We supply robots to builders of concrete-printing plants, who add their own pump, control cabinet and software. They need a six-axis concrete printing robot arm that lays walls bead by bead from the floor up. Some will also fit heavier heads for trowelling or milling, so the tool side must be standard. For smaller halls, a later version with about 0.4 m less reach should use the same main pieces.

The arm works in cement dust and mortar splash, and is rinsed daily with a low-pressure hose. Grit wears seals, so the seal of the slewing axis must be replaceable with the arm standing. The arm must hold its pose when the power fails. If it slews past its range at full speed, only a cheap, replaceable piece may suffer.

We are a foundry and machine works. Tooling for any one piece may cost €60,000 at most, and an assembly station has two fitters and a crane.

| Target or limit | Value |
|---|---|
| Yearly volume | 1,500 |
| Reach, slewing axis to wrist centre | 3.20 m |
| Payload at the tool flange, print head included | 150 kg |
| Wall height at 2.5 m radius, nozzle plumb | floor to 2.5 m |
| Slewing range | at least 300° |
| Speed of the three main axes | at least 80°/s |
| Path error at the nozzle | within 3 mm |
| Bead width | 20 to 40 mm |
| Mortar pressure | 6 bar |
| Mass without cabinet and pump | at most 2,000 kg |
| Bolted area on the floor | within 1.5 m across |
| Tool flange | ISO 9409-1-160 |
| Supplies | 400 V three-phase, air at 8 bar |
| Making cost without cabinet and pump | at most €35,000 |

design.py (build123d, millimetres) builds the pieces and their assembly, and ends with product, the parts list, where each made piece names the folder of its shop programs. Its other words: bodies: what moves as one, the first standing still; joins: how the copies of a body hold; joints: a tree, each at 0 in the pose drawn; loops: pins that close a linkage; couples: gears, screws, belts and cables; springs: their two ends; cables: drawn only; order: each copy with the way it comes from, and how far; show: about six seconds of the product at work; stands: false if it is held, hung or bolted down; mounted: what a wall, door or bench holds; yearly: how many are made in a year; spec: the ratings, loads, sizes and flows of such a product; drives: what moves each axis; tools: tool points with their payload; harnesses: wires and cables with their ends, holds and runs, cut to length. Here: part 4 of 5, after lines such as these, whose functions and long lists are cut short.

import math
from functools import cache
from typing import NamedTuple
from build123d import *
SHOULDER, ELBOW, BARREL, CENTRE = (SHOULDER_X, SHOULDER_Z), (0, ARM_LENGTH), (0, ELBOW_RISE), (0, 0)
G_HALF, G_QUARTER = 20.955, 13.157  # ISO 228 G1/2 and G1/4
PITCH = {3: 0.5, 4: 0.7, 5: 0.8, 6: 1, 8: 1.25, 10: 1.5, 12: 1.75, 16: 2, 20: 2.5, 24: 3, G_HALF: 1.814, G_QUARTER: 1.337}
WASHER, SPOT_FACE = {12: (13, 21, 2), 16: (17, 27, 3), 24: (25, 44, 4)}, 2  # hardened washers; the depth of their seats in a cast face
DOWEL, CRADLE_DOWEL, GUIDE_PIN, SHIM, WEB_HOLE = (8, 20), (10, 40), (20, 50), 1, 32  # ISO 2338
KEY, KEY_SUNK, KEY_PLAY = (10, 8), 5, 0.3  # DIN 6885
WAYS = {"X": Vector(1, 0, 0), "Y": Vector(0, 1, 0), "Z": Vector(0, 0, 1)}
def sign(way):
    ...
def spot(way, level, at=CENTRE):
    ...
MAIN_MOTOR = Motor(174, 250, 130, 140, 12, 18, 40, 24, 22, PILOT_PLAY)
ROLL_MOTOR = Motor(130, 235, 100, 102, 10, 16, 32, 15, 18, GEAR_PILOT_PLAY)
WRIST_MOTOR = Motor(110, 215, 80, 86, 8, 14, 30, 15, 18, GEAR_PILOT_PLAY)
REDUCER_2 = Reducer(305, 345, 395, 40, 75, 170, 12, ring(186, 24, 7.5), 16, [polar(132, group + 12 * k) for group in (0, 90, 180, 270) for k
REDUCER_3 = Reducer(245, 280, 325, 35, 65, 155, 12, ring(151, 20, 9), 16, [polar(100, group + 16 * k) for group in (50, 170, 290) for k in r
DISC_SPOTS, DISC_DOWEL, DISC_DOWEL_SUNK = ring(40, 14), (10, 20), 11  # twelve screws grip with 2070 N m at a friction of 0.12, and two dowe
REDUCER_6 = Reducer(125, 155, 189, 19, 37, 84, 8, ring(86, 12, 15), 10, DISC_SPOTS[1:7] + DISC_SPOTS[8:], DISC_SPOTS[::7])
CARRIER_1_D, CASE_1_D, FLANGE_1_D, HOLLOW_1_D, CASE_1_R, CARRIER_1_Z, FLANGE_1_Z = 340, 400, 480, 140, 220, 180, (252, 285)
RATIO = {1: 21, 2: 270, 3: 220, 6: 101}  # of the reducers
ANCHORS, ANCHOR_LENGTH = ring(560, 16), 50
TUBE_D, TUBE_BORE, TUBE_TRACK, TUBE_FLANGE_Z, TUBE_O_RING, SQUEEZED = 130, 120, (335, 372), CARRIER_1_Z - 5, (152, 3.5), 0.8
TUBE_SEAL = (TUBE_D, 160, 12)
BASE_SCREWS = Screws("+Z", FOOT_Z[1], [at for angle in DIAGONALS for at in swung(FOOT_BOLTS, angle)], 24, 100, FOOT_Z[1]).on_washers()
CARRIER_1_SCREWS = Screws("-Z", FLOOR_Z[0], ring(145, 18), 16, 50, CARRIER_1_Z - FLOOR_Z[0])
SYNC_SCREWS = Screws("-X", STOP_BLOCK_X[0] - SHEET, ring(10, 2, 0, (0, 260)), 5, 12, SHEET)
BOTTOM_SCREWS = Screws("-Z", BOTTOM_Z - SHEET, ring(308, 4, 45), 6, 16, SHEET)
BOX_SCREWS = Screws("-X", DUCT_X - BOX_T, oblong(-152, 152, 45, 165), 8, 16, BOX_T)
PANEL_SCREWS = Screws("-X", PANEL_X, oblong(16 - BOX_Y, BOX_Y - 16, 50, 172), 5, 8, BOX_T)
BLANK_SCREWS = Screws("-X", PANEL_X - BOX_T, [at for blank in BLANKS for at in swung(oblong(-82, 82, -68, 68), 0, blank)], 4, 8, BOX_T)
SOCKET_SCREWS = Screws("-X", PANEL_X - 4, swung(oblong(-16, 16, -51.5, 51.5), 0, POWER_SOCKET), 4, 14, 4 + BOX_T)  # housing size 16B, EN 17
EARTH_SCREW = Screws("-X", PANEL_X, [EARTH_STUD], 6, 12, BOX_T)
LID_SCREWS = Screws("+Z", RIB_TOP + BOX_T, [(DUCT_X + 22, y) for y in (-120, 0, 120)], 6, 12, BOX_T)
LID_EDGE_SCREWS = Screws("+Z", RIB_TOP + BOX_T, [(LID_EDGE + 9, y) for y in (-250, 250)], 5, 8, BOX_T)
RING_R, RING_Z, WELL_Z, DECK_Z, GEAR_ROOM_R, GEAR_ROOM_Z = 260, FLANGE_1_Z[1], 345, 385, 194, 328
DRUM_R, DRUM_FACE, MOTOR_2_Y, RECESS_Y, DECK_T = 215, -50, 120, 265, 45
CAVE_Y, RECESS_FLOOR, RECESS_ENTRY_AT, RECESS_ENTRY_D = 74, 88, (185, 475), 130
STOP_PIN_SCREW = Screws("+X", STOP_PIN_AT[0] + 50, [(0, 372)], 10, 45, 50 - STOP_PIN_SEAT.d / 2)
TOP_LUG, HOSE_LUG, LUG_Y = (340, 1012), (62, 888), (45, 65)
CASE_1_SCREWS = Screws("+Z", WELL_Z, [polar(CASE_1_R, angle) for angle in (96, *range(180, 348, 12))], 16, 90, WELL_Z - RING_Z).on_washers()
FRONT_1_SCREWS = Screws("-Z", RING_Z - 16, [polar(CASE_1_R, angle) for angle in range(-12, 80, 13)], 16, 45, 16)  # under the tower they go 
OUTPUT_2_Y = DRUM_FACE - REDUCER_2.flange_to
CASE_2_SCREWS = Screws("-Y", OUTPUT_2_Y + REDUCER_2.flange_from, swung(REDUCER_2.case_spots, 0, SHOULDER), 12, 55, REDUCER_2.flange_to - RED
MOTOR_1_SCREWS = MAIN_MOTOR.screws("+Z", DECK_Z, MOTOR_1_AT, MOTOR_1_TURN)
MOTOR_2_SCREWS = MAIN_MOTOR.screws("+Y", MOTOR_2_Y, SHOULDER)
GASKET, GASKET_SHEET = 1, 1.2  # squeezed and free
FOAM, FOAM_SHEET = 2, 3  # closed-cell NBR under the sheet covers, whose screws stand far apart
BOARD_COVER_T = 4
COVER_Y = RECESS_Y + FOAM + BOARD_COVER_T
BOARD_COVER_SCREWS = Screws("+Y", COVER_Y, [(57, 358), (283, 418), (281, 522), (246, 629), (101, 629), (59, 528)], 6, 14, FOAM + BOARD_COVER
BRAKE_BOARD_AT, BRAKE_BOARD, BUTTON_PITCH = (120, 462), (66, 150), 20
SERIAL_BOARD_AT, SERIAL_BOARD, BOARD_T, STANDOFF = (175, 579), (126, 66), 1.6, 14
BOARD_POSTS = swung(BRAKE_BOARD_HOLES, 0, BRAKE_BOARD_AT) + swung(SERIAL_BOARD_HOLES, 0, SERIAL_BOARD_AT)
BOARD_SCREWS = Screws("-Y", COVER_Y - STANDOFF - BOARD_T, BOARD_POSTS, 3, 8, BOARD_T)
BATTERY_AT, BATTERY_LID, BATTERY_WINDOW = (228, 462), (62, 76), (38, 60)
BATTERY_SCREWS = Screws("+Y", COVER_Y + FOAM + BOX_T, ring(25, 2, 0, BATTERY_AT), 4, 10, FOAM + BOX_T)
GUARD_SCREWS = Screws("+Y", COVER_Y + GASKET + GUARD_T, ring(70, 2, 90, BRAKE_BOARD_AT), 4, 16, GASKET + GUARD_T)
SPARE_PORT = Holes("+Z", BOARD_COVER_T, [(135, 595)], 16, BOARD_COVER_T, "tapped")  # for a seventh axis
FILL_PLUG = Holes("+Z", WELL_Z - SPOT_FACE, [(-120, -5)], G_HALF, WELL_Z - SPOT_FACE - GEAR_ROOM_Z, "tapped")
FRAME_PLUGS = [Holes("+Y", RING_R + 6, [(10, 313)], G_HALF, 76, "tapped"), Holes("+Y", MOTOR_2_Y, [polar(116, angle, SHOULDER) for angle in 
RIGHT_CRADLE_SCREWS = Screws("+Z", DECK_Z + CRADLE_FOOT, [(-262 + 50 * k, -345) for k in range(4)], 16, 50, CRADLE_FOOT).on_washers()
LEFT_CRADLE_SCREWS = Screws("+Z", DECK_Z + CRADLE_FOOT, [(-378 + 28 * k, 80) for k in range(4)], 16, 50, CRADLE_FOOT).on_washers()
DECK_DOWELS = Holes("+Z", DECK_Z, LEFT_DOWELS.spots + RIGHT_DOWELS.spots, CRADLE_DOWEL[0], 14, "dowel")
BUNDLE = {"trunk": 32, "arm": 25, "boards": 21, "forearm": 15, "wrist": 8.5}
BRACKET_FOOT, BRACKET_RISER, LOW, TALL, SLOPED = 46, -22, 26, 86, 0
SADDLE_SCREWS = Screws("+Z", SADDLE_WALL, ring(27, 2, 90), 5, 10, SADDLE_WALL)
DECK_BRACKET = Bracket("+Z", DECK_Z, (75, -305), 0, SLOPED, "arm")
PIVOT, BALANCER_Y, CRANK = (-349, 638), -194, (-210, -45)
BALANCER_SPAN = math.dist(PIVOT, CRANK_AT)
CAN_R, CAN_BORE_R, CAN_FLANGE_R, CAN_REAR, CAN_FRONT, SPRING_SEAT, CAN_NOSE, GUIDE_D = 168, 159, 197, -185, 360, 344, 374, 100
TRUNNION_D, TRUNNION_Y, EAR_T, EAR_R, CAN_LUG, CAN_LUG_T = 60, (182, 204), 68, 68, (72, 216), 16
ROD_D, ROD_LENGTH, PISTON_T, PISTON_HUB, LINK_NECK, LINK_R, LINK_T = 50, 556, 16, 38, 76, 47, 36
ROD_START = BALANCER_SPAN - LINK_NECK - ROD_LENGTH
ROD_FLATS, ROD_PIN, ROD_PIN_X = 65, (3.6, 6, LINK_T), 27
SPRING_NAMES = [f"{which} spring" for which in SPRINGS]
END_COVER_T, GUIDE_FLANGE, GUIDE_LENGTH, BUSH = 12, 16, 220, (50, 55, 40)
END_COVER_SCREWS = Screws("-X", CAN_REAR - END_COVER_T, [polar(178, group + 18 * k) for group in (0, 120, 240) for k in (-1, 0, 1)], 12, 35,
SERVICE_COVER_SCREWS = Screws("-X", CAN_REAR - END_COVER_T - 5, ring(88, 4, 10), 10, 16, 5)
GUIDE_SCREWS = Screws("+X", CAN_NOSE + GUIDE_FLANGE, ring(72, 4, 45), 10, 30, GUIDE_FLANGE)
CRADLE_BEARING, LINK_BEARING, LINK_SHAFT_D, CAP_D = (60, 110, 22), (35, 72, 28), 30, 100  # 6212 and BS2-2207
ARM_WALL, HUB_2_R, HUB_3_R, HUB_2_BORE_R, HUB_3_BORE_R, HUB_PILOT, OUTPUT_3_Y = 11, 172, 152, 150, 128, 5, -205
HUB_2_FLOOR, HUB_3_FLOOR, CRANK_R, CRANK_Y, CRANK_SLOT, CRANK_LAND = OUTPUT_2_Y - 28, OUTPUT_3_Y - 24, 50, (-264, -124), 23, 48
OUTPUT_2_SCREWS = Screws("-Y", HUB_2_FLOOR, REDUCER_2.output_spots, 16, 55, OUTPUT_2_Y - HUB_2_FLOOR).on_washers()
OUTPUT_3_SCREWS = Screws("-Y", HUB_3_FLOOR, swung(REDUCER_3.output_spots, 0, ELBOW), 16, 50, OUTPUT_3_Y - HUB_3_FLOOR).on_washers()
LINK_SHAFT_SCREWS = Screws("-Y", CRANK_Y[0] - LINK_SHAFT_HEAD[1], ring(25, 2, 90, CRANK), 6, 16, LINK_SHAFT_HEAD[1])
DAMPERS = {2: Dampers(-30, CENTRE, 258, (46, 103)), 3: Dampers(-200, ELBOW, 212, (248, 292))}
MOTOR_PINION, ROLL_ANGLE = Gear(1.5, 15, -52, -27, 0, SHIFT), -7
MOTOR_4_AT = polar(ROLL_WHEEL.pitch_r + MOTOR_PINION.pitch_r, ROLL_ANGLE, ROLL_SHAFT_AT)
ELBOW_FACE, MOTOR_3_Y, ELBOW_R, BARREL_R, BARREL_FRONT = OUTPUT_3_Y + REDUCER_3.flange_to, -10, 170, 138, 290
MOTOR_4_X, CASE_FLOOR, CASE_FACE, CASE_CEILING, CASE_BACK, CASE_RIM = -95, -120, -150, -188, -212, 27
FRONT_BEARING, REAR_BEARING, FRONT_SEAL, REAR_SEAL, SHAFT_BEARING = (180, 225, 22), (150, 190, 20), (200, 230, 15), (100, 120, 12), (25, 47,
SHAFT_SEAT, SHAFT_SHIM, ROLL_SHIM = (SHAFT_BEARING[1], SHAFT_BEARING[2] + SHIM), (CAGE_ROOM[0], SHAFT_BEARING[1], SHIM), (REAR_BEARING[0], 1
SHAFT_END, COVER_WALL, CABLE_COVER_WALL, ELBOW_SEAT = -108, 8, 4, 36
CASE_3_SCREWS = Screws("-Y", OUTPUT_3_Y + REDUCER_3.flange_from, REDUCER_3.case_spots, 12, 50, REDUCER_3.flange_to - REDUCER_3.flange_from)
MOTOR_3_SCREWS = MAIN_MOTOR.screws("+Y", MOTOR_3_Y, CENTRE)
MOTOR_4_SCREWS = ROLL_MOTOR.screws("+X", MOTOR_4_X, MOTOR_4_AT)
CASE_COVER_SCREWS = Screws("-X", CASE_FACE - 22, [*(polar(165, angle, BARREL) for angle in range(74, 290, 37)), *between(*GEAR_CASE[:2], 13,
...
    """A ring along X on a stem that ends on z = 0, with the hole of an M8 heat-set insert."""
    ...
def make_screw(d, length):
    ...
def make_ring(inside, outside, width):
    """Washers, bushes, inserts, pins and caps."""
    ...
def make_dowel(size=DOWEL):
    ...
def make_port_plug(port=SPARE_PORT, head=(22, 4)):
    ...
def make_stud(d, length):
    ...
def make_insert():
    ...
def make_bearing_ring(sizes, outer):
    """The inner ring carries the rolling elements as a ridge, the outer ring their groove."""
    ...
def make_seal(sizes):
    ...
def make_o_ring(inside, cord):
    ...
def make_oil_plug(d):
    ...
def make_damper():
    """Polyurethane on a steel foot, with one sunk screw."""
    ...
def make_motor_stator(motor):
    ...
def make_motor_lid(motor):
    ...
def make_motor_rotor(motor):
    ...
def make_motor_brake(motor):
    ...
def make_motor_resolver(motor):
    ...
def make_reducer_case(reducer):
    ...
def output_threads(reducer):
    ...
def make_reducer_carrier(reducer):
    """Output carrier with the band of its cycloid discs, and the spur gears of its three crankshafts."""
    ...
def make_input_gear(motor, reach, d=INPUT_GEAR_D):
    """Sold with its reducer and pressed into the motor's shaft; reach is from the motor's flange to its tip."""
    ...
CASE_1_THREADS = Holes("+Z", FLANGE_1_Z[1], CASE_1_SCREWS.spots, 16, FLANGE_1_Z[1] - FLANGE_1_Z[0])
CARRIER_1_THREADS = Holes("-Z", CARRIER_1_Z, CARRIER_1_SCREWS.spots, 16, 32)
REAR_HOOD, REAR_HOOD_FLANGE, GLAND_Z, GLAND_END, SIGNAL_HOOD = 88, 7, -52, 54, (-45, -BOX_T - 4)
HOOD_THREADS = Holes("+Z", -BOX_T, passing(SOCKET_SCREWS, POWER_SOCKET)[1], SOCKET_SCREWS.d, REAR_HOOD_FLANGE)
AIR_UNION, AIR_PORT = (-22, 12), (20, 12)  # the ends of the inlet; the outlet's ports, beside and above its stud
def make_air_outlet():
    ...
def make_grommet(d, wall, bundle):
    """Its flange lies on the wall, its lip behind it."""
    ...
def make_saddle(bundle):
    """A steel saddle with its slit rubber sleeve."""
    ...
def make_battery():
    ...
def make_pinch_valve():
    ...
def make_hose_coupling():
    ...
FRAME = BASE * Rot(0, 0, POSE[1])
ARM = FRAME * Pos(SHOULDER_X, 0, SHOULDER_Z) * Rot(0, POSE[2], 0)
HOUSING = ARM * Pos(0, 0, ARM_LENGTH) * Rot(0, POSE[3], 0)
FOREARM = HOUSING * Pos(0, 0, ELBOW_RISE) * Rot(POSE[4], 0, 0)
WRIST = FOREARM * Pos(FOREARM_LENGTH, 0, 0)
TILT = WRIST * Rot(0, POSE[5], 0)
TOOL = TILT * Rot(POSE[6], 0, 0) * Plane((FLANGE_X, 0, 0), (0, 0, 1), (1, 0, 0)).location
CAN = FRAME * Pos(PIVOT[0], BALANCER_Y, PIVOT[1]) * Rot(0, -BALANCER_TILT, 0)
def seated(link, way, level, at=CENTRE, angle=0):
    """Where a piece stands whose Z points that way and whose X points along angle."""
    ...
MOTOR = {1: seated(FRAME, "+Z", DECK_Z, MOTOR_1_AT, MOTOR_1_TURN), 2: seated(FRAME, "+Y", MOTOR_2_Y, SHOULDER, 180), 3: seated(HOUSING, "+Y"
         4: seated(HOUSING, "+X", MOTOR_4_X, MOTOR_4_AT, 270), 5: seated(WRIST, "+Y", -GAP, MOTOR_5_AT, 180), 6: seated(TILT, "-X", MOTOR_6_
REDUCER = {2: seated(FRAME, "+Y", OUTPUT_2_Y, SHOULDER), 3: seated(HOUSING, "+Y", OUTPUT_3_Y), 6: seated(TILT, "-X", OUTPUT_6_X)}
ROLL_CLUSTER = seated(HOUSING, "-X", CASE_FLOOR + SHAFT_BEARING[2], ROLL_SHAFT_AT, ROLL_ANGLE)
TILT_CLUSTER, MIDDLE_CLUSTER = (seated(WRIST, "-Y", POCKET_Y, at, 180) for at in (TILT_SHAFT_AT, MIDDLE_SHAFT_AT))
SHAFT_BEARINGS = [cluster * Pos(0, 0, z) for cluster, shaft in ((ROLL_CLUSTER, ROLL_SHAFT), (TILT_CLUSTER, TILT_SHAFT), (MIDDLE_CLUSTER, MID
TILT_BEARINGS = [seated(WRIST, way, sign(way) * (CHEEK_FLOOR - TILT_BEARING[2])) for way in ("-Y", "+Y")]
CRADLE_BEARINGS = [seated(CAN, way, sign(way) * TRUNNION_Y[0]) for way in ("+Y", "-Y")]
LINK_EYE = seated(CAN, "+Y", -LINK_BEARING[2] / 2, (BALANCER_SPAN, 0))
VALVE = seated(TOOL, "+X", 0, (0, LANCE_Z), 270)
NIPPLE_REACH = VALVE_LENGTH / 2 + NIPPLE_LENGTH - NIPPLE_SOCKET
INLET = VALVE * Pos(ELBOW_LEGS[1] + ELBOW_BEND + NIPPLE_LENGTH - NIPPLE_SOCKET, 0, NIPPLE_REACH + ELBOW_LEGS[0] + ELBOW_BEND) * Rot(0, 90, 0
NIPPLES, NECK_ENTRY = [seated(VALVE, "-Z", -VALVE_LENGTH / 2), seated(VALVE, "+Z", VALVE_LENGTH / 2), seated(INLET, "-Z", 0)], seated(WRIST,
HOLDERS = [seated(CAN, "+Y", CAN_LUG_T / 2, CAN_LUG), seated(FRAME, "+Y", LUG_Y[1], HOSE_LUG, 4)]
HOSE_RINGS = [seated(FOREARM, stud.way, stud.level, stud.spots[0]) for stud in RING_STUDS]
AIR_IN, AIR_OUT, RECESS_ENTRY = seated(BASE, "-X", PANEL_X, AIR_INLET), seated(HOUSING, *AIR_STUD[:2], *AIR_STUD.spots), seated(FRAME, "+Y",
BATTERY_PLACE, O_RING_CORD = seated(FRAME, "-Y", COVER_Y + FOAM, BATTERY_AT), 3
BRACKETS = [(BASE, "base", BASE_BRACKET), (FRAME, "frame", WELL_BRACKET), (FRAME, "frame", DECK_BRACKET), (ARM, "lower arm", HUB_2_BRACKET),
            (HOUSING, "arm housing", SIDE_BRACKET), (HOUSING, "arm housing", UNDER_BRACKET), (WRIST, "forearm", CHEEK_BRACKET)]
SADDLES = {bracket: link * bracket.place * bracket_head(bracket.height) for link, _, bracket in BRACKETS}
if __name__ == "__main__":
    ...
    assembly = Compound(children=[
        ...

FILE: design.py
        RECESS_ENTRY * make_grommet(RECESS_ENTRY_D, RECESS_FLOOR - CAVE_Y, BUNDLE["boards"]),  # Recess grommet-1
        seated(FRAME, *FILL_PLUG[:2], *FILL_PLUG.spots) * make_oil_plug(G_HALF),  # Fill plug-1
        *[seated(FRAME, holes.way, holes.level, at) * make_oil_plug(G_HALF) for holes in FRAME_PLUGS for at in holes.spots],  # Frame oil plug
        seated(FRAME, "-Y", RECESS_Y + FOAM) * make_board_gasket(),  # Board cover gasket-1
        seated(FRAME, "-Y", COVER_Y) * make_board_cover(),  # Board cover-1
        *BOARD_COVER_SCREWS.on(FRAME),  # Board cover screw
        seated(FRAME, "+Y", COVER_Y, *SPARE_PORT.spots) * make_port_plug(),  # Spare port plug-1
        *[seated(FRAME, "-Y", COVER_Y, at) * make_ring(3, 4.2, STANDOFF) for at in BOARD_POSTS],  # Board standoff
        seated(FRAME, "-Y", COVER_Y - STANDOFF, BRAKE_BOARD_AT) * make_brake_board(),  # Brake release board-1
        seated(FRAME, "-Y", COVER_Y - STANDOFF, SERIAL_BOARD_AT) * make_serial_board(),  # Measurement board-1
        *BOARD_SCREWS.on(FRAME),  # Board screw
        BATTERY_PLACE * make_battery(),  # Backup battery-1
        seated(FRAME, "+Y", COVER_Y, BATTERY_AT) * make_battery_gasket(),  # Battery lid gasket-1
        seated(FRAME, "+Y", COVER_Y + FOAM, BATTERY_AT) * make_battery_lid(),  # Battery lid-1
        *BATTERY_SCREWS.on(FRAME),  # Battery lid screw
        seated(FRAME, "+Y", COVER_Y, BRAKE_BOARD_AT) * make_button_membrane(),  # Button membrane-1
        seated(FRAME, "+Y", COVER_Y + GASKET, BRAKE_BOARD_AT) * make_button_guard(),  # Button guard-1
        *GUARD_SCREWS.on(FRAME),  # Guard screw

        *[MOTOR[axis] * make_motor_stator(MAIN_MOTOR) for axis in (1, 2, 3)],  # Main motor stator
        *[MOTOR[axis] * make_motor_rotor(MAIN_MOTOR) for axis in (1, 2, 3)],  # Main motor rotor
        *[MOTOR[axis] * make_motor_brake(MAIN_MOTOR) for axis in (1, 2, 3)],  # Main motor brake
        *[MOTOR[axis] * make_motor_resolver(MAIN_MOTOR) for axis in (1, 2, 3)],  # Main motor resolver
        *[MOTOR[axis] * make_motor_lid(MAIN_MOTOR) for axis in (1, 2, 3)],  # Main motor cap
        *[MOTOR[axis] * Pos(0, 0, 1.2) * make_o_ring(MAIN_MOTOR.pilot + 6, O_RING_CORD) for axis in (1, 2, 3)],  # Main motor seal
        *MOTOR_1_SCREWS.on(FRAME) + MOTOR_2_SCREWS.on(FRAME) + MOTOR_3_SCREWS.on(HOUSING),  # Main motor screw
        MOTOR[4] * make_motor_stator(ROLL_MOTOR),  # Roll motor stator-1
        MOTOR[4] * make_motor_rotor(ROLL_MOTOR),  # Roll motor rotor-1
        MOTOR[4] * make_motor_brake(ROLL_MOTOR),  # Roll motor brake-1
        MOTOR[4] * make_motor_resolver(ROLL_MOTOR),  # Roll motor resolver-1
        MOTOR[4] * make_motor_lid(ROLL_MOTOR),  # Roll motor cap-1
        MOTOR[4] * Pos(0, 0, 1.2) * make_o_ring(ROLL_MOTOR.pilot + 6, O_RING_CORD),  # Roll motor seal-1
        *MOTOR_4_SCREWS.on(HOUSING),  # Roll motor screw
        *[MOTOR[axis] * make_motor_stator(WRIST_MOTOR) for axis in (5, 6)],  # Wrist motor stator
        *[MOTOR[axis] * make_motor_rotor(WRIST_MOTOR) for axis in (5, 6)],  # Wrist motor rotor
        *[MOTOR[axis] * make_motor_brake(WRIST_MOTOR) for axis in (5, 6)],  # Wrist motor brake
        *[MOTOR[axis] * make_motor_resolver(WRIST_MOTOR) for axis in (5, 6)],  # Wrist motor resolver
        *[MOTOR[axis] * make_motor_lid(WRIST_MOTOR) for axis in (5, 6)],  # Wrist motor cap
        *[MOTOR[axis] * Pos(0, 0, 1.2) * make_o_ring(WRIST_MOTOR.pilot + 6, O_RING_CORD) for axis in (5, 6)],  # Wrist motor seal
        *MOTOR_5_SCREWS.on(WRIST) + MOTOR_6_SCREWS.on(TILT),  # Wrist motor screw

        FRAME * make_left_cradle(),  # Left cradle-1
        FRAME * make_right_cradle(),  # Right cradle-1
        *LEFT_CRADLE_SCREWS.on(FRAME) + RIGHT_CRADLE_SCREWS.on(FRAME),  # Cradle screw
        *LEFT_CRADLE_SCREWS.washers(FRAME) + RIGHT_CRADLE_SCREWS.washers(FRAME),  # Cradle washer
        *[seated(FRAME, "+Z", DECK_Z - DECK_DOWELS.depth, at) * make_dowel(CRADLE_DOWEL) for at in DECK_DOWELS.spots],  # Cradle dowel
        *[place * make_bearing_ring(CRADLE_BEARING, True) for place in CRADLE_BEARINGS],  # Cradle bearing outer
        *[place * make_bearing_ring(CRADLE_BEARING, False) for place in CRADLE_BEARINGS],  # Cradle bearing inner
        *[place * Pos(0, 0, EAR_T - 10) * make_ring(0, CAP_D + 0.4, 9) for place in CRADLE_BEARINGS],  # Cradle cap
        CAN * make_balancer_housing(),  # Balancer housing-1
        seated(CAN, "+X", CAN_REAR - END_COVER_T) * make_end_cover(),  # Balancer end cover-1
        *END_COVER_SCREWS.on(CAN),  # End cover screw
        seated(CAN, "-X", CAN_REAR - END_COVER_T) * make_service_cover(),  # Balancer service cover-1
        *SERVICE_COVER_SCREWS.on(CAN),  # Service cover screw
        seated(CAN, "+X", CAN_NOSE) * make_rod_guide(),  # Rod guide-1
        *GUIDE_SCREWS.on(CAN),  # Rod guide screw
        *[seated(CAN, "+X", CAN_NOSE + step[1]) * make_ring(*BUSH) for step in GUIDE.bore[::2]],  # Guide bush
        seated(CAN, "+X", ROD_START + PISTON_T) * make_spring("Outer"),  # Outer spring-1
        seated(CAN, "+X", ROD_START + PISTON_T) * make_spring("Middle"),  # Middle spring-1
        seated(CAN, "+X", ROD_START + PISTON_T) * make_spring("Inner"),  # Inner spring-1
        seated(CAN, "+X", ROD_START) * make_piston(),  # Piston-1
        seated(CAN, "+X", ROD_START) * make_rod(),  # Pull rod-1
        CAN * Pos(BALANCER_SPAN, 0, 0) * make_link_ear(),  # Link ear-1
        seated(CAN, "+Y", -LINK_T / 2, (BALANCER_SPAN - LINK_NECK + ROD_PIN_X, 0)) * make_ring(*ROD_PIN),  # Rod pin-1
        LINK_EYE * make_bearing_ring(LINK_BEARING, True),  # Link bearing outer-1
        LINK_EYE * make_bearing_ring(LINK_BEARING, False),  # Link bearing inner-1
        *[seated(ARM, way, BALANCER_Y, CRANK) * make_link_spacer() for way in ("+Y", "-Y")],  # Link spacer
        seated(ARM, "-Y", CRANK_Y[0], CRANK) * make_link_shaft(),  # Link shaft-1
        *LINK_SHAFT_SCREWS.on(ARM),  # Link shaft screw

        REDUCER[2] * make_reducer_case(REDUCER_2),  # Axis 2 reducer case-1
        seated(ARM, "+Y", OUTPUT_2_Y) * make_reducer_carrier(REDUCER_2),  # Axis 2 reducer carrier-1
        MOTOR[2] * make_input_gear(MAIN_MOTOR, MOTOR_2_Y - OUTPUT_2_Y - REDUCER_2.length + 24),  # Axis 2 input gear-1
        *CASE_2_SCREWS.on(FRAME),  # Axis 2 case screw
        *OUTPUT_2_SCREWS.on(ARM),  # Axis 2 output screw
        *OUTPUT_2_SCREWS.washers(ARM),  # Axis 2 output washer
        ARM * make_lower_arm(),  # Lower arm-1

        *[seated(link, "+Y", pair.level, at, angle + 90) * make_damper() for link, pair in zip((ARM, ARM, WRIST), DAMPERS.values()) for at, angle in zip(pair.screws.spots, pair.angles)],  # Damper
        *DAMPERS[2].screws.on(ARM) + DAMPERS[3].screws.on(ARM) + DAMPERS[5].screws.on(WRIST),  # Damper screw

        REDUCER[3] * make_reducer_case(REDUCER_3),  # Axis 3 reducer case-1
        seated(ARM, "+Y", OUTPUT_3_Y, ELBOW) * make_reducer_carrier(REDUCER_3),  # Axis 3 reducer carrier-1
        MOTOR[3] * make_input_gear(MAIN_MOTOR, MOTOR_3_Y - OUTPUT_3_Y - REDUCER_3.length + 24),  # Axis 3 input gear-1
        *CASE_3_SCREWS.on(HOUSING),  # Axis 3 case screw
        *OUTPUT_3_SCREWS.on(ARM),  # Axis 3 output screw
        *OUTPUT_3_SCREWS.washers(ARM),  # Axis 3 output washer
        HOUSING * make_arm_housing(),  # Arm housing-1
        *[seated(HOUSING, "+Y", MOTOR_3_Y, at) * make_oil_plug(G_HALF) for at in ELBOW_PLUGS.spots],  # Elbow oil plug
        AIR_OUT * make_air_outlet(),  # Air outlet-1
        *[seated(HOUSING, "-X", CASE_FACE + CASE_DOWELS.depth, at) * make_dowel() for at in CASE_DOWELS.spots],  # Gear case dowel
        HOUSING * make_case_cover(),  # Gear case cover-1
        *CASE_COVER_SCREWS.on(HOUSING),  # Gear case screw
        *[seated(HOUSING, "-X", CASE_BACK, at) * make_oil_plug(G_HALF) for at in CASE_PLUGS.spots],  # Gear case oil plug
        seated(FOREARM, "-X", CASE_BACK) * make_cable_guide(),  # Cable guide-1
        *[seated(HOUSING, "+X", GUIDE_RING_SCREWS.level, at) * make_ring(*WASHER_6) for at in GUIDE_RING_SCREWS.spots],  # Guide washer
        *GUIDE_RING_SCREWS.on(HOUSING),  # Cable guide screw
        seated(FOREARM, "-X", CASE_BACK + REAR_SEAL[2]) * make_seal(REAR_SEAL),  # Axis 4 rear seal-1
        seated(FOREARM, "+X", SEAL_X) * make_seal(FRONT_SEAL),  # Axis 4 front seal-1
        seated(FOREARM, "-X", SEAL_X) * make_bearing_ring(FRONT_BEARING, True),  # Front bearing outer-1
        seated(FOREARM, "-X", SEAL_X) * make_bearing_ring(FRONT_BEARING, False),  # Front bearing inner-1
        seated(FOREARM, "+X", SHAFT_END + SHIM) * make_bearing_ring(REAR_BEARING, True),  # Rear bearing outer-1
        seated(FOREARM, "+X", SHAFT_END + SHIM) * make_bearing_ring(REAR_BEARING, False),  # Rear bearing inner-1
        seated(FOREARM, "+X", SHAFT_END) * make_ring(*ROLL_SHIM),  # Axis 4 shim-1
        *[place * make_motor_pinion() for place in (seated(HOUSING, "+X", MOTOR_4_X, MOTOR_4_AT, ROLL_ANGLE), MOTOR[5])],  # Motor pinion
        *[place * make_bearing_ring(SHAFT_BEARING, True) for place in SHAFT_BEARINGS],  # Shaft bearing outer
        *[place * make_bearing_ring(SHAFT_BEARING, False) for place in SHAFT_BEARINGS],  # Shaft bearing inner
        *[place * Pos(0, 0, z) * make_ring(*SHAFT_SHIM) for place, z in zip(SHAFT_BEARINGS, (-SHIM, SHAFT_BEARING[2]) * 3)],  # Shaft shim
        ROLL_CLUSTER * make_roll_shaft(),  # Axis 4 pinion shaft-1
        *ROLL_KEYS.on(ROLL_CLUSTER),  # Axis 4 key
        ROLL_CLUSTER * make_roll_wheel(),  # Axis 4 first gear-1
        seated(FOREARM, "-X", SHAFT_END) * make_roll_main_wheel(),  # Axis 4 main gear-1
        seated(FOREARM, "+X", SHAFT_END + WHEEL_O_RING_SEAT.depth - WHEEL_O_RING[1] / 2) * make_o_ring(*WHEEL_O_RING),  # Axis 4 gear seal-1
        *ROLL_MAIN_SCREWS.on(FOREARM),  # Axis 4 gear screw

        FOREARM * make_tube_shaft(),  # Tube shaft-1
        *[seated(FOREARM, way, sign(way) * HATCH_Y, (HATCH_X, 0)) * make_hatch() for way in ("+Y", "-Y")],  # Hatch
        *HATCH_SCREWS[0].on(FOREARM) + HATCH_SCREWS[1].on(FOREARM),  # Hatch screw
        FOREARM * make_extension(),  # Forearm extension-1
        *EXTENSION_SCREWS.on(FOREARM),  # Extension screw
        *EXTENSION_SCREWS.washers(FOREARM),  # Extension washer
        *WRIST_SCREWS.on(FOREARM),  # Wrist screw
        *WRIST_SCREWS.washers(FOREARM),  # Wrist washer
        *[seated(FOREARM, "-X", hole.level + hole.depth, *hole.spots) * make_dowel() for hole in JOINT_DOWELS],  # Forearm dowel

        WRIST * make_fork(),  # Wrist fork-1
        *[seated(WRIST, "-Y", GEAR_FACE + GEAR_DOWELS.depth, at) * make_dowel() for at in GEAR_DOWELS.spots],  # Wrist dowel
        NECK_ENTRY * make_grommet(NECK_HOLE, NECK_WALL, BUNDLE["forearm"]),  # Neck grommet-1
        WRIST * make_gear_cover(),  # Wrist gear cover-1
        *GEAR_COVER_SCREWS.on(WRIST),  # Gear cover screw
        *[seated(WRIST, "-Y", GEAR_BACK, at) * make_oil_plug(G_QUARTER) for at in GEAR_PLUGS.spots],  # Wrist oil plug
        seated(WRIST, "+Y", CABLE_FACE) * make_cable_gasket(),  # Wrist cable gasket-1
        WRIST * make_cable_cover(),  # Wrist cable cover-1
        *[seated(WRIST, "+Y", CABLE_BACK, at) * make_port_plug(COVER_PLUGS, COVER_PLUG_HEAD) for at in COVER_PLUGS.spots],  # Cover plug
        *CABLE_COVER_SCREWS.on(WRIST),  # Cable cover screw
        MIDDLE_CLUSTER * Rot(0, 0, 180 / MIDDLE_PINION.teeth) * make_middle_shaft(),  # Axis 5 first shaft-1
        MIDDLE_CLUSTER * make_middle_wheel(),  # Axis 5 first gear-1
        TILT_CLUSTER * make_tilt_shaft(),  # Axis 5 second shaft-1
        *TILT_KEYS.on(TILT_CLUSTER),  # Axis 5 key
        TILT_CLUSTER * make_tilt_wheel(),  # Axis 5 second gear-1
        seated(TILT, "-Y", TILT_PILOT - TILT_HALF) * make_tilt_main_wheel(),  # Axis 5 main gear-1
        *TILT_MAIN_SCREWS.on(TILT),  # Axis 5 gear screw
        *[seated(TILT, way, sign(way) * (TILT_HALF - TILT_PILOT + 1)) * make_o_ring(*TILT_O_RING) for way in ("-Y", "+Y")],  # Axis 5 hub seal
        *[place * make_bearing_ring(TILT_BEARING, True) for place in TILT_BEARINGS],  # Tilt bearing outer
        *[place * make_bearing_ring(TILT_BEARING, False) for place in TILT_BEARINGS],  # Tilt bearing inner
        *[seated(place, "-Z", 0) * make_seal(TILT_SEAL) for place in TILT_BEARINGS],  # Axis 5 seal
        seated(TILT, "+Y", CHEEK_FLOOR) * make_ring(*TILT_SHIM),  # Axis 5 shim-1
        seated(TILT, "+Y", TILT_HALF - TILT_PILOT) * make_trunnion(),  # Hollow trunnion-1
        *TRUNNION_SCREWS.on(TILT),  # Trunnion screw
        seated(TILT, "+Y", 0) * make_boot(),  # Motor boot-1
        seated(TILT, "+Y", BOOT_END) * make_grommet(BOOT_MOUTH, BOOT_WALL, BUNDLE["wrist"]),  # Boot grommet-1
        TILT * make_tilt_housing(),  # Tilt housing-1
        seated(TILT, "+Z", TILT_PLUG.level, *TILT_PLUG.spots) * make_oil_plug(G_QUARTER),  # Axis 6 oil plug-1
        REDUCER[6] * make_reducer_case(REDUCER_6),  # Axis 6 reducer case-1
        seated(TOOL, "-Z", DISC_BACK) * make_reducer_carrier(REDUCER_6),  # Axis 6 reducer carrier-1
        MOTOR[6] * make_input_gear(WRIST_MOTOR, OUTPUT_6_X - MOTOR_6_X - REDUCER_6.length + 24),  # Axis 6 input gear-1
        *CASE_6_SCREWS.on(TILT),  # Axis 6 case screw
        TOOL * make_turning_disc(),  # Turning disc-1
        *DISC_SCREWS.on(TOOL),  # Turning disc screw
        *[seated(TOOL, "+Z", DISC_BACK - DISC_DOWEL_SUNK, at) * make_dowel(DISC_DOWEL) for at in REDUCER_6.dowel_spots],  # Turning disc dowel

        seated(TOOL, "+Z", -14, TOOL_CIRCLE[0]) * make_ring(0, 12, 24),  # Tool dowel-1
        TOOL * make_tool_plate(),  # Tool plate-1
        *TOOL_SCREWS.on(TOOL),  # Tool screw
        seated(TOOL, "+Z", TOOL_PLATE_T) * make_tool_tube(),  # Tool tube-1
        seated(TOOL, "+Z", END_PLATE_Z) * make_end_plate(),  # Tool end plate-1
        *[seated(TOOL, way, LANCE_Z) * make_clamp_half() for way in ("-Z", "+Z")],  # Valve clamp
        *CLAMP_SCREWS.on(TOOL),  # Clamp screw
        VALVE * make_pinch_valve(),  # Pinch valve-1
        *[place * make_nipple() for place in NIPPLES],  # Pipe nipple
        *[place * Pos(0, 0, -NIPPLE_THREAD[2] - PIPE_GAP) * make_ring(*PIPE_GASKET) for place in NIPPLES],  # Pipe gasket
        seated(VALVE, "-Z", -NIPPLE_REACH) * make_lance(),  # Lance-1
        seated(VALVE, "+Z", NIPPLE_REACH) * make_inlet_elbow(),  # Inlet elbow-1
        INLET * make_hose_coupling(),  # Hose coupling-1
        HOLDERS[0] * make_holder(HOLDER),  # Orange hose holder-1
        HOLDERS[1] * make_holder(HOLDER),  # White hose holder-1
        *[place * make_holder(HOSE_RING) for place in HOSE_RINGS],  # Hose ring
        *[seated(place, "-Z", 0) * make_insert() for place in HOLDERS + HOSE_RINGS],  # Holder insert
        *[seated(place, "-Z", -lug) * make_screw(8, 30) for place, lug in zip(HOLDERS, (CAN_LUG_T, LUG_Y[1] - LUG_Y[0]))],  # Holder screw
        *[place * Pos(0, 0, 12) * make_stud(8, 25) for place in HOSE_RINGS],  # Ring stud

        *[link * bracket.place * make_bracket(LOW) for link, _, bracket in BRACKETS if bracket.height == LOW],  # Low cable bracket
        *[link * bracket.place * make_bracket(TALL) for link, _, bracket in BRACKETS if bracket.height == TALL],  # Tall cable bracket
        FRAME * DECK_BRACKET.place * make_bracket(SLOPED),  # Deck cable bracket-1
        *[screw for link, _, bracket in BRACKETS for screw in bracket.screws.on(link)],  # Bracket screw
        *[place * make_saddle("trunk") for bracket, place in SADDLES.items() if bracket.bundle == "trunk"],  # Trunk cable clamp
        *[place * make_saddle("arm") for bracket, place in SADDLES.items() if bracket.bundle == "arm"],  # Arm cable clamp
        SADDLES[UNDER_BRACKET] * make_saddle("forearm"),  # Forearm cable clamp-1
        SADDLES[CHEEK_BRACKET] * make_saddle("wrist"),  # Wrist cable clamp-1
        *[screw for place in SADDLES.values() for screw in SADDLE_SCREWS.on(place)],  # Cable clamp screw
    ])


# ================================================================ the product
def point(link, *p):
    return [round(v, 3) for v in (link * Pos(*p or (0, 0, 0))).position]


def heading(link, *way):
    """A link's direction, named ("+Y") or given by three numbers, in the product's frame."""
    d = WAYS[way[0][-1]] * sign(way[0]) if len(way) == 1 else Vector(*way).normalized()
    return [round(v, 6) for v in (link * Pos(d)).position - link.position]


def copies(name, last=1, first=1):
    return [f"{name}-{k}" for k in range(first, last + 1)]


def one(*names):
    return [f"{name}-1" for name in names]


# screws: name -> (body, pattern), in the order of their copies. Those of the joints are class 12.9 and torqued; all others take thread-locking compound, which seals through holes too
FASTENED = {
    "Base screw": [("base", BASE_SCREWS)], "Sync plate screw": [("base", SYNC_SCREWS)], "Bottom plate screw": [("base", BOTTOM_SCREWS)], "Box screw": [("base", BOX_SCREWS)], "Panel screw": [("base", PANEL_SCREWS)],
    "Blanking screw": [("base", BLANK_SCREWS)], "Socket screw": [("base", SOCKET_SCREWS)], "Earth screw": [("base", EARTH_SCREW)], "Lid screw": [("base", LID_SCREWS)], "Lid edge screw": [("base", LID_EDGE_SCREWS)],
    "Axis 1 carrier screw": [("base", CARRIER_1_SCREWS)], "Axis 1 case screw": [("frame", CASE_1_SCREWS)], "Axis 1 front screw": [("frame", FRONT_1_SCREWS)], "Board cover screw": [("frame", BOARD_COVER_SCREWS)],
    "Board screw": [("frame", BOARD_SCREWS)], "Battery lid screw": [("frame", BATTERY_SCREWS)], "Guard screw": [("frame", GUARD_SCREWS)], "Stop pin screw": [("frame", STOP_PIN_SCREW)],
    "Main motor screw": [("frame", MOTOR_1_SCREWS), ("frame", MOTOR_2_SCREWS), ("arm housing", MOTOR_3_SCREWS)], "Roll motor screw": [("arm housing", MOTOR_4_SCREWS)],
    "Wrist motor screw": [("forearm", MOTOR_5_SCREWS), ("tilt housing", MOTOR_6_SCREWS)], "Cradle screw": [("frame", LEFT_CRADLE_SCREWS), ("frame", RIGHT_CRADLE_SCREWS)],
    "End cover screw": [("balancer", END_COVER_SCREWS)], "Service cover screw": [("balancer", SERVICE_COVER_SCREWS)], "Rod guide screw": [("balancer", GUIDE_SCREWS)],
    "Link shaft screw": [("lower arm", LINK_SHAFT_SCREWS)], "Axis 2 case screw": [("frame", CASE_2_SCREWS)], "Axis 2 output screw": [("lower arm", OUTPUT_2_SCREWS)],
    "Damper screw": [("lower arm", DAMPERS[2].screws), ("lower arm", DAMPERS[3].screws), ("forearm", DAMPERS[5].screws)], "Axis 3 case screw": [("arm housing", CASE_3_SCREWS)], "Axis 3 output screw": [("lower arm", OUTPUT_3_SCREWS)],
    "Gear case screw": [("arm housing", CASE_COVER_SCREWS)], "Cable guide screw": [("arm housing", GUIDE_RING_SCREWS)], "Axis 4 gear screw": [("forearm", ROLL_MAIN_SCREWS)],
    "Hatch screw": [("forearm", screws) for screws in HATCH_SCREWS], "Extension screw": [("forearm", EXTENSION_SCREWS)], "Wrist screw": [("forearm", WRIST_SCREWS)],
    "Gear cover screw": [("forearm", GEAR_COVER_SCREWS)], "Cable cover screw": [("forearm", CABLE_COVER_SCREWS)], "Axis 5 gear screw": [("tilt housing", TILT_MAIN_SCREWS)],
    "Trunnion screw": [("tilt housing", TRUNNION_SCREWS)], "Axis 6 case screw": [("tilt housing", CASE_6_SCREWS)], "Turning disc screw": [("tool", DISC_SCREWS)],
    "Tool screw": [("tool", TOOL_SCREWS)], "Clamp screw": [("tool", CLAMP_SCREWS)], "Bracket screw": [(body, bracket.screws) for _, body, bracket in BRACKETS],
    "Cable clamp screw": [(body, SADDLE_SCREWS) for _, body, _ in BRACKETS]}

CLINCHED = {"Box nut": ("Connector box-1", PANEL_SCREWS), "Panel nut": ("Connector panel-1", BLANK_SCREWS), "Lid nut": ("Connector panel-1", LID_EDGE_SCREWS)}


def nut_copies(name):
    return copies(name, len(CLINCHED[name][1].spots))


def screw_copies(name, which=0):
    before = sum(len(screws.spots) for _, screws in FASTENED[name][:which])
    return copies(name, before + len(FASTENED[name][which][1].spots), before + 1)


def washer_copies(name, which=0):
    return [copy.replace("screw", "washer") for copy in screw_copies(name, which) if FASTENED[name][which][1].washer]


BRACKET_NAMES = {LOW: "Low cable bracket", TALL: "Tall cable bracket", SLOPED: "Deck cable bracket"}
BRACKET_COPY = {bracket: f"{BRACKET_NAMES[bracket.height]}-{sum(b.height == bracket.height for *_, b in BRACKETS[:k + 1])}" for k, (*_, bracket) in enumerate(BRACKETS)}
SADDLE_COPY = {bracket: f"{bracket.bundle.capitalize()} cable clamp-{sum(b.bundle == bracket.bundle for *_, b in BRACKETS[:k + 1])}" for k, (*_, bracket) in enumerate(BRACKETS)}
MOTOR_COPY = {1: ("Main", 1), 2: ("Main", 2), 3: ("Main", 3), 4: ("Roll", 1), 5: ("Wrist", 1), 6: ("Wrist", 2)}
MOTOR_BODY = {1: "frame", 2: "frame", 3: "arm housing", 4: "arm housing", 5: "forearm", 6: "tilt housing"}
PINION_COPY = {**{axis: f"Axis {axis} input gear-1" for axis in RATIO}, 4: "Motor pinion-1", 5: "Motor pinion-2"}


def motor_parts(axis, *parts):
    return [f"{MOTOR_COPY[axis][0]} motor {part}-{MOTOR_COPY[axis][1]}" for part in parts]


def rings(bearing, k=1):
    return [f"{bearing} bearing {side}-{k}" for side in ("outer", "inner")]


# ---------------------------------------------------------------- pieces
WHITE, GREY, ZINC = "#e6e5de paint", "#d5d8d4 paint", "zinc steel"
IRON, ALLOY, STEEL, SHEET_STEEL, GEAR_STEEL, SHAFT_STEEL, TRACK_STEEL, STAINLESS = "ductile iron", "aluminium A356", "mild steel S235", "galvanised steel DX51D", "case-hardening steel 16MnCr5", "alloy steel 42CrMo4", "steel C45", "stainless steel 304"


def made(material, finish, *names):
    return {name: {"folder": name.lower().replace(" ", "_"), "material": material, "finish": finish} for name in names}


def bought(what, finish, grams, material="steel", **more):
    return {"bought": what, "finish": finish, "material": material, "grams": grams, **more}


def thread(male, d, pitch, start, end):
    return {"male": male, "d": d, "pitch": pitch, "from": [0, 0, start], "to": [0, 0, end]}


def tapped(holes):
    return [{"male": False, "d": holes.d, "pitch": PITCH[holes.d], "from": list(spot(holes.way, holes.level, at)), "to": list(spot(holes.way, holes.level - sign(holes.way) * holes.depth, at))} for at in holes.spots]


# At full axis speed motors 1 to 6 turn 3430, 4050, 3300, 1590, 2810 and 3200 rpm, and their back EMF is 296, 350, 285, 283, 306 and 348 V.
MOTOR_UNITS = {"Main": ("AC servo motor 8 kW at 3000 rpm, 4500 rpm at most, 30 Nm at stall, 75 Nm peak, 400 V 21 A, with 24 V brake, resolver and PTC", MAIN_MOTOR, (18000, 5500, 2400, 350, 700)),
               "Roll": ("AC servo motor 3.5 kW, 22 Nm, 55 Nm peak, 400 V 7.5 A, with 24 V brake, resolver and PTC", ROLL_MOTOR, (10500, 3000, 1300, 350, 400)),
               "Wrist": ("AC servo motor 2.5 kW, 9 Nm, 23 Nm peak, 400 V 5 A, with 24 V brake, resolver and PTC", WRIST_MOTOR, (6000, 1900, 900, 350, 280))}
REDUCER_UNITS = {1: "hollow cycloidal reducer with main bearings, size 400C, 3900 Nm, 21:1, with centre gear 186 and pinion 19", 2: "cycloidal reducer with main bearings, size 700N, 7000 Nm, 270:1",
                 3: "cycloidal reducer with main bearings, size 500N, 4900 Nm, 220:1", 6: "cycloidal reducer with main bearings, size 80N, 784 Nm, 101:1"}
BEARING_UNITS = {"Cradle": ("ball bearing 6212-2RS, 60 x 110 x 22", 780), "Link": ("sealed spherical roller bearing BS2-2207-2RS, 35 x 72 x 28", 520), "Front": ("angular contact ball bearing 71836, 180 x 225 x 22", 1900),
                 "Rear": ("angular contact ball bearing 71830, 150 x 190 x 20", 1200), "Shaft": ("tapered roller bearing 32005, 25 x 47 x 15", 110), "Tilt": ("sealed angular contact ball bearing 71920-2RS, 100 x 140 x 20", 800)}
PIECES = {
    **made(STEEL, GREY, "Floor flange", "Pedestal shell", "Pedestal top ring", "Pedestal pad"),
    **made(IRON, WHITE, "Base", "Frame", "Left cradle", "Right cradle", "Balancer housing", "Rod guide", "Link ear", "Lower arm", "Arm housing", "Tube shaft", "Forearm extension", "Wrist fork", "Tilt housing"),
    **made(IRON, "cast iron", "Piston"),
    **made(ALLOY, WHITE, "Gear case cover", "Wrist gear cover", "Wrist cable cover"),
    **made(STEEL, WHITE, "Board cover", "Battery lid", "Sync plate", "Balancer end cover", "Balancer service cover"),
    **made(SHAFT_STEEL, WHITE, "Stop pin"),
    **made(STEEL, "black paint", "Hatch"),
    **made(TRACK_STEEL, ZINC, "Protection tube"),
    **made(STEEL, ZINC, "Link spacer", *BRACKET_NAMES.values()),
    **made(SHEET_STEEL, ZINC, "Bottom plate", "Connector box", "Connector panel", "Blanking plate", "Box lid"),
    **made(GEAR_STEEL, "steel", "Motor pinion", "Axis 4 pinion shaft", "Axis 4 first gear", "Axis 4 main gear", "Axis 5 first shaft", "Axis 5 first gear", "Axis 5 second shaft", "Axis 5 second gear", "Axis 5 main gear"),

    **made(SHAFT_STEEL, "steel", "Pull rod", "Link shaft", "Hollow trunnion", "Turning disc"),
    **made("spring steel", "blackened steel", *SPRING_NAMES),
    **made(STAINLESS, "stainless steel", "Pipe nipple", "Lance", "Inlet elbow"),
    **made("aluminium 6061-T6", WHITE, "Tool plate", "Tool tube", "Tool end plate", "Valve clamp"),
    **made("foam", "black rubber", "Board cover gasket", "Battery lid gasket"),
    **made("rubber NBR", "black rubber", "Button membrane", "Motor boot", "Wrist cable gasket"),
    **made("acetal (POM)", "#e6e5de plastic", "Cable guide"),
    **made("acetal (POM)", "black plastic", "Button guard"),
    **made("PETG", "black plastic", "Hose ring"),
    "Orange hose holder": {"folder": "hose_holder", "material": "PETG", "finish": "#f07030 plastic"},
    "White hose holder": {"folder": "hose_holder", "material": "PETG", "finish": "#f2ece0 plastic"},
    **made("FR4", "green plastic", "Brake release board", "Measurement board"),
    **made("rubber NBR", "black rubber", "Protection ring"),
    **{name: {"bought": f"ISO4762 M{uses[0][1].d}x{uses[0][1].length}", "finish": ZINC} for name, uses in FASTENED.items()},
    "Base screw": bought("socket cap screw M24 x 100, class 8.8", ZINC, 500, threads=[thread(True, 24, PITCH[24], 0, -BASE_SCREWS.length)]),
    "Floor anchor": {"bought": f"ROD M20x{ANCHOR_LENGTH}"},  # a bonded anchor that goes on 170 into the floor
    **{name.replace("screw", "washer"): bought("hardened washer {} x {} x {}".format(*WASHER[screws.d]), ZINC, {12: 3, 16: 8, 24: 32}[screws.d]) for name, ((_, screws), *_) in FASTENED.items() if screws.washer},
    **{name: bought("parallel key DIN 6885 B {} x {} x {}".format(*KEY, keys.length), "steel", grams) for name, keys, grams in (("Axis 4 key", ROLL_KEYS, 8), ("Axis 5 key", TILT_KEYS, 10))},
    "Anchor nut": {"bought": "ISO4032 M20"}, "Board standoff": {"bought": f"STANDOFF M3x{STANDOFF}"},
    **{name: {"bought": f"CLINCH M{screws.d}"} for name, (_, screws) in CLINCHED.items()},
    **{name: {"bought": "ISO2338 {}x{}".format(*size)} for name, size in (("Gear case dowel", DOWEL), ("Wrist dowel", DOWEL), ("Forearm dowel", DOWEL), ("Cradle dowel", CRADLE_DOWEL), ("Guide pin", GUIDE_PIN), ("Turning disc dowel", DISC_DOWEL))},
    **{name: bought("shim rings {} x {}, stacked to about {}".format(*sizes), "steel", grams) for name, sizes, grams in (("Shaft shim", SHAFT_SHIM, 3.3), ("Axis 4 shim", ROLL_SHIM, 23), ("Axis 5 shim", TILT_SHIM, 16))},
    **{name: {"bought": "ORING {}x{}".format(*size)} for name, size in (("Protection tube seal", TUBE_O_RING), ("Axis 4 gear seal", WHEEL_O_RING), ("Axis 5 hub seal", TILT_O_RING))},
    "Rod pin": bought("slotted spring pin ISO 8752, {1} x {2}".format(*ROD_PIN), "blackened steel", 5, "spring steel"),
    **{f"{bundle.capitalize()} cable clamp": bought(f"two-screw saddle clamp with slit rubber sleeve, for a {BUNDLE[bundle]} mm bundle", ZINC, grams) for bundle, grams in (("trunk", 45), ("arm", 38), ("forearm", 30), ("wrist", 25))},
    "Boot grommet": bought(f"split rubber cable grommet for a {BOOT_MOUTH} hole", "black rubber", 14, "rubber NBR"),
    "Recess grommet": bought("split rubber cable grommet for a 130 hole", "black rubber", 330, "rubber NBR"),
    "Neck grommet": bought("split rubber cable grommet for a 62 hole", "black rubber", 65, "rubber NBR"),
    "Pipe gasket": bought("flat rubber gasket {} x {} x {}".format(*PIPE_GASKET), "black rubber", 2, "rubber EPDM"),
    "Spare port plug": bought("plastic screw plug M16 with sealing lip", "black plastic", 3, "plastic", threads=[thread(True, SPARE_PORT.d, PITCH[SPARE_PORT.d], 0, -BOARD_COVER_T)]),
    "Cover plug": bought("plastic screw plug M12 with sealing lip", "black plastic", 1, "plastic", threads=[thread(True, 12, PITCH[12], 0, -COVER_WALL)]),
    "Air inlet": bought("push-in bulkhead union M14 x 1, 6 mm tube, 10 bar", "nickel", 25, "brass", threads=[thread(True, 14, 1, 0, AIR_UNION[0])]),
    "Air inlet nut": bought("lock nut M14 x 1", "nickel", 4, "brass", threads=[thread(False, 14, 1, 0, 4)]),
    "Air outlet": bought("push-in union 6 to 8 mm tube on an M6 stud, 10 bar", "black plastic", 20, "plastic", threads=[thread(True, 6, PITCH[6], 0, -8)]),
    "Earth nut": {"bought": "ISO4032 M6"}, "Guide washer": bought("large washer M6, 6.4 x 18 x 1.6", ZINC, 3), "Tool dowel": {"bought": "ISO2338 12x24"}, "Holder insert": {"bought": "INSERT M8x12"}, "Holder screw": {"bought": "ISO4762 M8x30"}, "Ring stud": {"bought": "ROD M8x25"},
    "Lifting eye": bought("lifting eye bolt M20, forged", "blackened steel", 420, threads=[thread(True, 20, PITCH[20], 0, -30)]),
    "Drain plug": bought("magnetic oil plug R1/2, which seals in its taper thread", "blackened steel", 45, threads=[thread(True, G_HALF, PITCH[G_HALF], 0, -12)]),
    **{name: bought(f"magnetic oil plug {size} with O-ring", "blackened steel", grams, threads=[thread(True, d, PITCH[d], 0, -12)])
       for name, size, d, grams in (("Frame oil plug", "G1/2", G_HALF, 45), ("Gear case oil plug", "G1/2", G_HALF, 45), ("Elbow oil plug", "G1/2", G_HALF, 45),
                                    ("Fill plug", "G1/2", G_HALF, 45), ("Wrist oil plug", "G1/4", G_QUARTER, 20), ("Axis 6 oil plug", "G1/4", G_QUARTER, 20))},
    **{f"{kind} motor {part}": bought(what, WHITE if part in ("stator", "cap") else "steel", grams, "aluminium" if part in ("stator", "cap") else "steel")
       for kind, (what, _, masses) in MOTOR_UNITS.items() for part, grams in zip(("stator", "rotor", "brake", "resolver", "cap"), masses)},
    **{f"{kind} motor seal": {"bought": f"ORING {motor.pilot + 6}x{O_RING_CORD}"} for kind, (_, motor, _) in MOTOR_UNITS.items()},
    "Axis 1 reducer case": bought(REDUCER_UNITS[1], WHITE, 35000, threads=tapped(CASE_1_THREADS)),
    "Axis 1 reducer carrier": bought(REDUCER_UNITS[1], "steel", 52000, threads=tapped(CARRIER_1_THREADS)),
    "Axis 1 centre gear": bought(REDUCER_UNITS[1], "steel", 9000),
    **{f"Axis {axis} reducer case": bought(REDUCER_UNITS[axis], WHITE, grams) for axis, grams in ((2, 26000), (3, 15000), (6, 3400))},
    **{f"Axis {axis} reducer carrier": bought(REDUCER_UNITS[axis], "steel", grams, threads=tapped(output_threads(reducer))) for axis, reducer, grams in ((2, REDUCER_2, 76000), (3, REDUCER_3, 42000), (6, REDUCER_6, 5900))},
    **{f"Axis {axis} input gear": bought(REDUCER_UNITS[axis], "steel", grams) for axis, grams in ((1, 450), (2, 420), (3, 270), (6, 390))},
    **{f"{name} bearing {side}": bought(what, "steel", grams / 2) for name, (what, grams) in BEARING_UNITS.items() for side in ("outer", "inner")},
    **{name: bought("rotary shaft seal {} x {} x {} with dust lip, NBR".format(*sizes), "black rubber", grams, "rubber NBR")
       for name, sizes, grams in (("Axis 1 seal", TUBE_SEAL, 110), ("Axis 4 front seal", FRONT_SEAL, 190), ("Axis 4 rear seal", REAR_SEAL, 60), ("Axis 5 seal", TILT_SEAL, 45))},
    "Cradle cap": bought("rubber-covered bore end cap 100 x 9", WHITE, 90, "rubber NBR"),
    "Guide bush": bought("wrapped PTFE-lined bush 50 x 55 x 40", "bronze", 125),
    "Damper": bought("polyurethane stop buffer on a steel foot 44 x 56 x 20", WHITE, 110),
    "Power socket": bought("heavy-duty bulkhead socket, size 16B, EMC, 12 contacts of 40 A and 20 of 10 A, 500 V", "dark grey paint", 260, "aluminium"),
    "Power socket hood": bought("rear hood for a size 16B socket, IP67, with flange gasket, M50 EMC gland with an eight-hole seal, and twelve through terminals", "dark grey paint", 420, "aluminium", threads=tapped(HOOD_THREADS)),
    "Signal socket hood": bought("back shell M20 x 1.5 with O-ring and EMC cable gland, IP67", "nickel", 45, "brass", threads=[thread(False, 20, 1.5, SIGNAL_HOOD[1], SIGNAL_HOOD[1] - 12)]),
    "Power plug": bought("heavy-duty hood plug, size 16B, EMC, 12 contacts of 40 A and 20 of 10 A, 500 V", "dark grey paint", 380, "aluminium"),
    "Signal socket": bought("M23 panel socket, 12 contacts", "nickel", 60, "brass", threads=[thread(True, 20, 1.5, 0, -14), thread(True, 23, 1, 4, 18)]),
    "Signal plug": bought("M23 cable plug, 12 contacts", "nickel", 110, "brass", threads=[thread(False, 23, 1, 6, 18)]),
    "Socket nut": bought("lock nut M20 x 1.5", "nickel", 7, "brass", threads=[thread(False, 20, 1.5, 0, 4)]),
    "Backup battery": bought("lithium backup battery pack 3.6 V, not rechargeable, with fuse and socket", "blue plastic", 60, "plastic"),
    "Pinch valve": bought("pneumatic pinch valve DN20, normally open, 10 bar, control air 8 bar", "black plastic", 600, "aluminium",
                          threads=[thread(False, *NIPPLE_THREAD[:2], side * VALVE_LENGTH / 2, side * (VALVE_LENGTH / 2 - NIPPLE_THREAD[2] - PIPE_GAP)) for side in (-1, 1)]),
    "Hose coupling": bought("crimped mortar hose coupling DN25, 40 bar", ZINC, 600, threads=[thread(False, *NIPPLE_THREAD[:2], 0, NIPPLE_THREAD[2] + PIPE_GAP)])}
PIECES["Forearm extension"]["threads"] = tapped(RING_STUDS[0]) + tapped(RING_STUDS[1])
PIECES["Pull rod"]["threads"] = [thread(True, 24, PITCH[24], *ROD.outside[-1][1:])]
PIECES["Link ear"]["threads"] = tapped(LINK_HOLES[1]._replace(depth=LINK_NECK - LINK_BEARING[1] / 2))
PIECES["Pipe nipple"]["threads"] = [thread(True, *NIPPLE_THREAD[:2], *NIPPLE.outside[0][1:])]

# ---------------------------------------------------------------- bodies and joins
BODIES = {
    "base": one("Base"),
    "frame": [*one("Frame", "Axis 1 reducer case", "Axis 1 seal", "Stop pin", "Board cover gasket", "Board cover", "Brake release board", "Measurement board", "Backup battery", "Battery lid", "Button guard",
                   "Battery lid gasket", "Button membrane", "Recess grommet", "Fill plug", "Spare port plug", "Left cradle", "Right cradle", "Axis 2 reducer case", "White hose holder"),
              *copies("Frame oil plug", 4), *copies("Board standoff", len(BOARD_POSTS)), *copies("Cradle bearing outer", 2), *copies("Cradle cap", 2), *copies("Cradle dowel", 4), "Holder insert-2", "Holder screw-2"],
    "centre gear": one("Axis 1 centre gear"),
    "balancer": [*one("Balancer housing", "Balancer end cover", "Balancer service cover", "Rod guide", *SPRING_NAMES, "Orange hose holder", "Holder insert", "Holder screw"),
                 *copies("Guide bush", 2), *copies("Cradle bearing inner", 2)],
    "pull rod": one("Pull rod", "Piston", "Link ear", "Rod pin", "Link bearing outer"),
    "lower arm": [*one("Lower arm", "Axis 2 reducer carrier", "Axis 3 reducer carrier", "Link shaft", "Link bearing inner"), *copies("Link spacer", 2), *copies("Damper", 4)],
    "arm housing": [*one("Arm housing", "Axis 3 reducer case", "Gear case cover", "Cable guide", "Axis 4 rear seal", "Axis 4 front seal", "Front bearing outer", "Rear bearing outer"),
                    *copies("Gear case oil plug", 2), *copies("Guide washer", 3), *copies("Shaft bearing outer", 2), *copies("Shaft shim", 2), *copies("Elbow oil plug", 2), *copies("Gear case dowel", 2), "Air outlet-1"],
    "axis 4 shaft": [*one("Axis 4 pinion shaft", "Axis 4 first gear", "Axis 4 key"), *copies("Shaft bearing inner", 2)],
    "forearm": [*one("Tube shaft", "Axis 4 main gear", "Front bearing inner", "Rear bearing inner", "Forearm extension", "Wrist fork", "Neck grommet", "Wrist gear cover", "Wrist cable gasket", "Wrist cable cover", "Axis 4 shim", "Axis 4 gear seal"),
                *copies("Wrist dowel", 2), *copies("Forearm dowel", 2), *copies("Cover plug", 2), *copies("Axis 5 seal", 2), *copies("Shaft shim", 6, 3), *copies("Damper", 6, 5),
                *copies("Hatch", 2), *copies("Wrist oil plug", 2), *copies("Shaft bearing outer", 6, 3), *copies("Tilt bearing outer", 2), *copies("Hose ring", 2), *copies("Ring stud", 2), *copies("Holder insert", 4, 3)],
    "axis 5 second shaft": [*one("Axis 5 second shaft", "Axis 5 second gear"), *copies("Axis 5 key", 2), *copies("Shaft bearing inner", 4, 3)],
    "axis 5 first shaft": [*one("Axis 5 first shaft", "Axis 5 first gear"), *copies("Shaft bearing inner", 6, 5)],
    "tilt housing": [*one("Tilt housing", "Axis 5 main gear", "Hollow trunnion", "Motor boot", "Boot grommet", "Axis 6 reducer case", "Axis 5 shim", "Axis 6 oil plug"), *copies("Axis 5 hub seal", 2), *copies("Tilt bearing inner", 2)],
    "tool": [*one("Turning disc", "Axis 6 reducer carrier", "Tool dowel", "Tool plate", "Tool tube", "Tool end plate", "Pinch valve", "Lance", "Inlet elbow", "Hose coupling"), *copies("Turning disc dowel", 2), *copies("Valve clamp", 2), *copies("Pipe nipple", 3), *copies("Pipe gasket", 3)],
    **{f"rotor {axis}": [*motor_parts(axis, "rotor"), PINION_COPY[axis]] for axis in MOTOR}}
for axis, body in MOTOR_BODY.items():
    BODIES[body] += motor_parts(axis, "stator", "brake", "resolver", "cap", "seal")
for _, body, bracket in BRACKETS:
    BODIES[body] += [BRACKET_COPY[bracket], SADDLE_COPY[bracket]]
for name, uses in FASTENED.items():
    for which, (body, _) in enumerate(uses):
        BODIES[body] += screw_copies(name, which) + washer_copies(name, which)

JOINS = [
    # MAG fillet welds on the pedestal, TIG on the tool bracket and the pipes
    *([*one(a, b), "weld"] for a, b in (("Pedestal shell", "Floor flange"), ("Pedestal top ring", "Pedestal shell"), ("Tool tube", "Tool plate"), ("Tool end plate", "Tool tube"), ("Lance", "Pipe nipple"))),
    *([pad, "Pedestal top ring-1", "weld"] for pad in copies("Pedestal pad", 4)), *([nipple, "Inlet elbow-1", "weld"] for nipple in copies("Pipe nipple", 3, 2)),
    *([*one(a, b), "press"] for a, b in (("Axis 1 seal", "Frame"), ("Axis 4 front seal", "Arm housing"), ("Axis 4 rear seal", "Gear case cover"), ("Link bearing outer", "Link ear"), ("Tool dowel", "Turning disc"),
                                         ("Axis 4 first gear", "Axis 4 pinion shaft"), ("Axis 5 first gear", "Axis 5 first shaft"), ("Axis 5 second gear", "Axis 5 second shaft"), ("Piston", "Pull rod"))),
    *([nut, sheet, "press"] for name, (sheet, _) in CLINCHED.items() for nut in nut_copies(name)),
    *([copy, casting, "press"] for name, casting in (("Gear case dowel", "Arm housing-1"), ("Wrist dowel", "Wrist fork-1"), ("Axis 5 seal", "Wrist fork-1")) for copy in copies(name, 2)),
    ["Protection tube seal-1", "Base-1", "press"],  # squeezed by a fifth between the tube's flange and its seat
    ["Recess grommet-1", "Frame-1", "press"], ["Neck grommet-1", "Wrist fork-1", "press"],  # they have a sealing slit for each cable
    ["Protection ring-1", "Protection tube-1", "press"], ["Boot grommet-1", "Motor boot-1", "press"], ["Rod pin-1", "Link ear-1", "press"],
    *([dowel, "Axis 6 reducer carrier-1", "press"] for dowel in copies("Turning disc dowel", 2)),
    ["Motor boot-1", "Tilt housing-1", "press"], ["Guide pin-1", "Pedestal pad-1", "press"], ["Guide pin-2", "Pedestal pad-3", "press"],
    ["Forearm dowel-1", "Forearm extension-1", "press"], ["Forearm dowel-2", "Wrist fork-1", "press"], *([dowel, "Frame-1", "press"] for dowel in copies("Cradle dowel", 4)),
    *([spacer, "Link bearing inner-1", "press"] for spacer in copies("Link spacer", 2)),
    ["Cradle cap-1", "Left cradle-1", "press"], ["Cradle cap-2", "Right cradle-1", "press"],
    *([bush, "Rod guide-1", "press"] for bush in copies("Guide bush", 2)), *([post, "Board cover-1", "press"] for post in copies("Board standoff", len(BOARD_POSTS))),
    *([PINION_COPY[axis], *motor_parts(axis, "rotor"), "press"] for axis in MOTOR),  # cooled, so that no force goes through the motor's bearings
    *([insert, holder, "press"] for insert, holder in zip(copies("Holder insert", 4), ("Orange hose holder-1", "White hose holder-1", "Hose ring-1", "Hose ring-2"))),  # melted in
    ["Button membrane-1", "Board cover-1", "glue"],  # self-adhesive, which seals it round the buttons' holes
    ["Backup battery-1", "Battery lid-1", "glue"],  # a hook-and-loop pad, so that it can be changed
    ["Power plug-1", "Power socket-1", "press"]]  # locked by the socket's two levers


# ---------------------------------------------------------------- joints and drives
def hinge(name, on, moves, place, way, **more):
    return {"name": name, "type": "hinge", "on": on, "moves": moves, "at": point(place), "axis": heading(place, way), **more}


CHAIN = ["base", "frame", "lower arm", "arm housing", "forearm", "tilt housing", "tool"]
AXES = {1: (FRAME * Pos(0, 0, FLANGE_1_Z[0]), "+Z"), 2: (ARM * Pos(0, DRUM_FACE, 0), "+Y"), 3: (HOUSING * Pos(0, ELBOW_FACE, 0), "+Y"), 4: (FOREARM, "+X"), 5: (TILT, "+Y"), 6: (TILT * Pos(TILT_FRONT, 0, 0), "+X")}
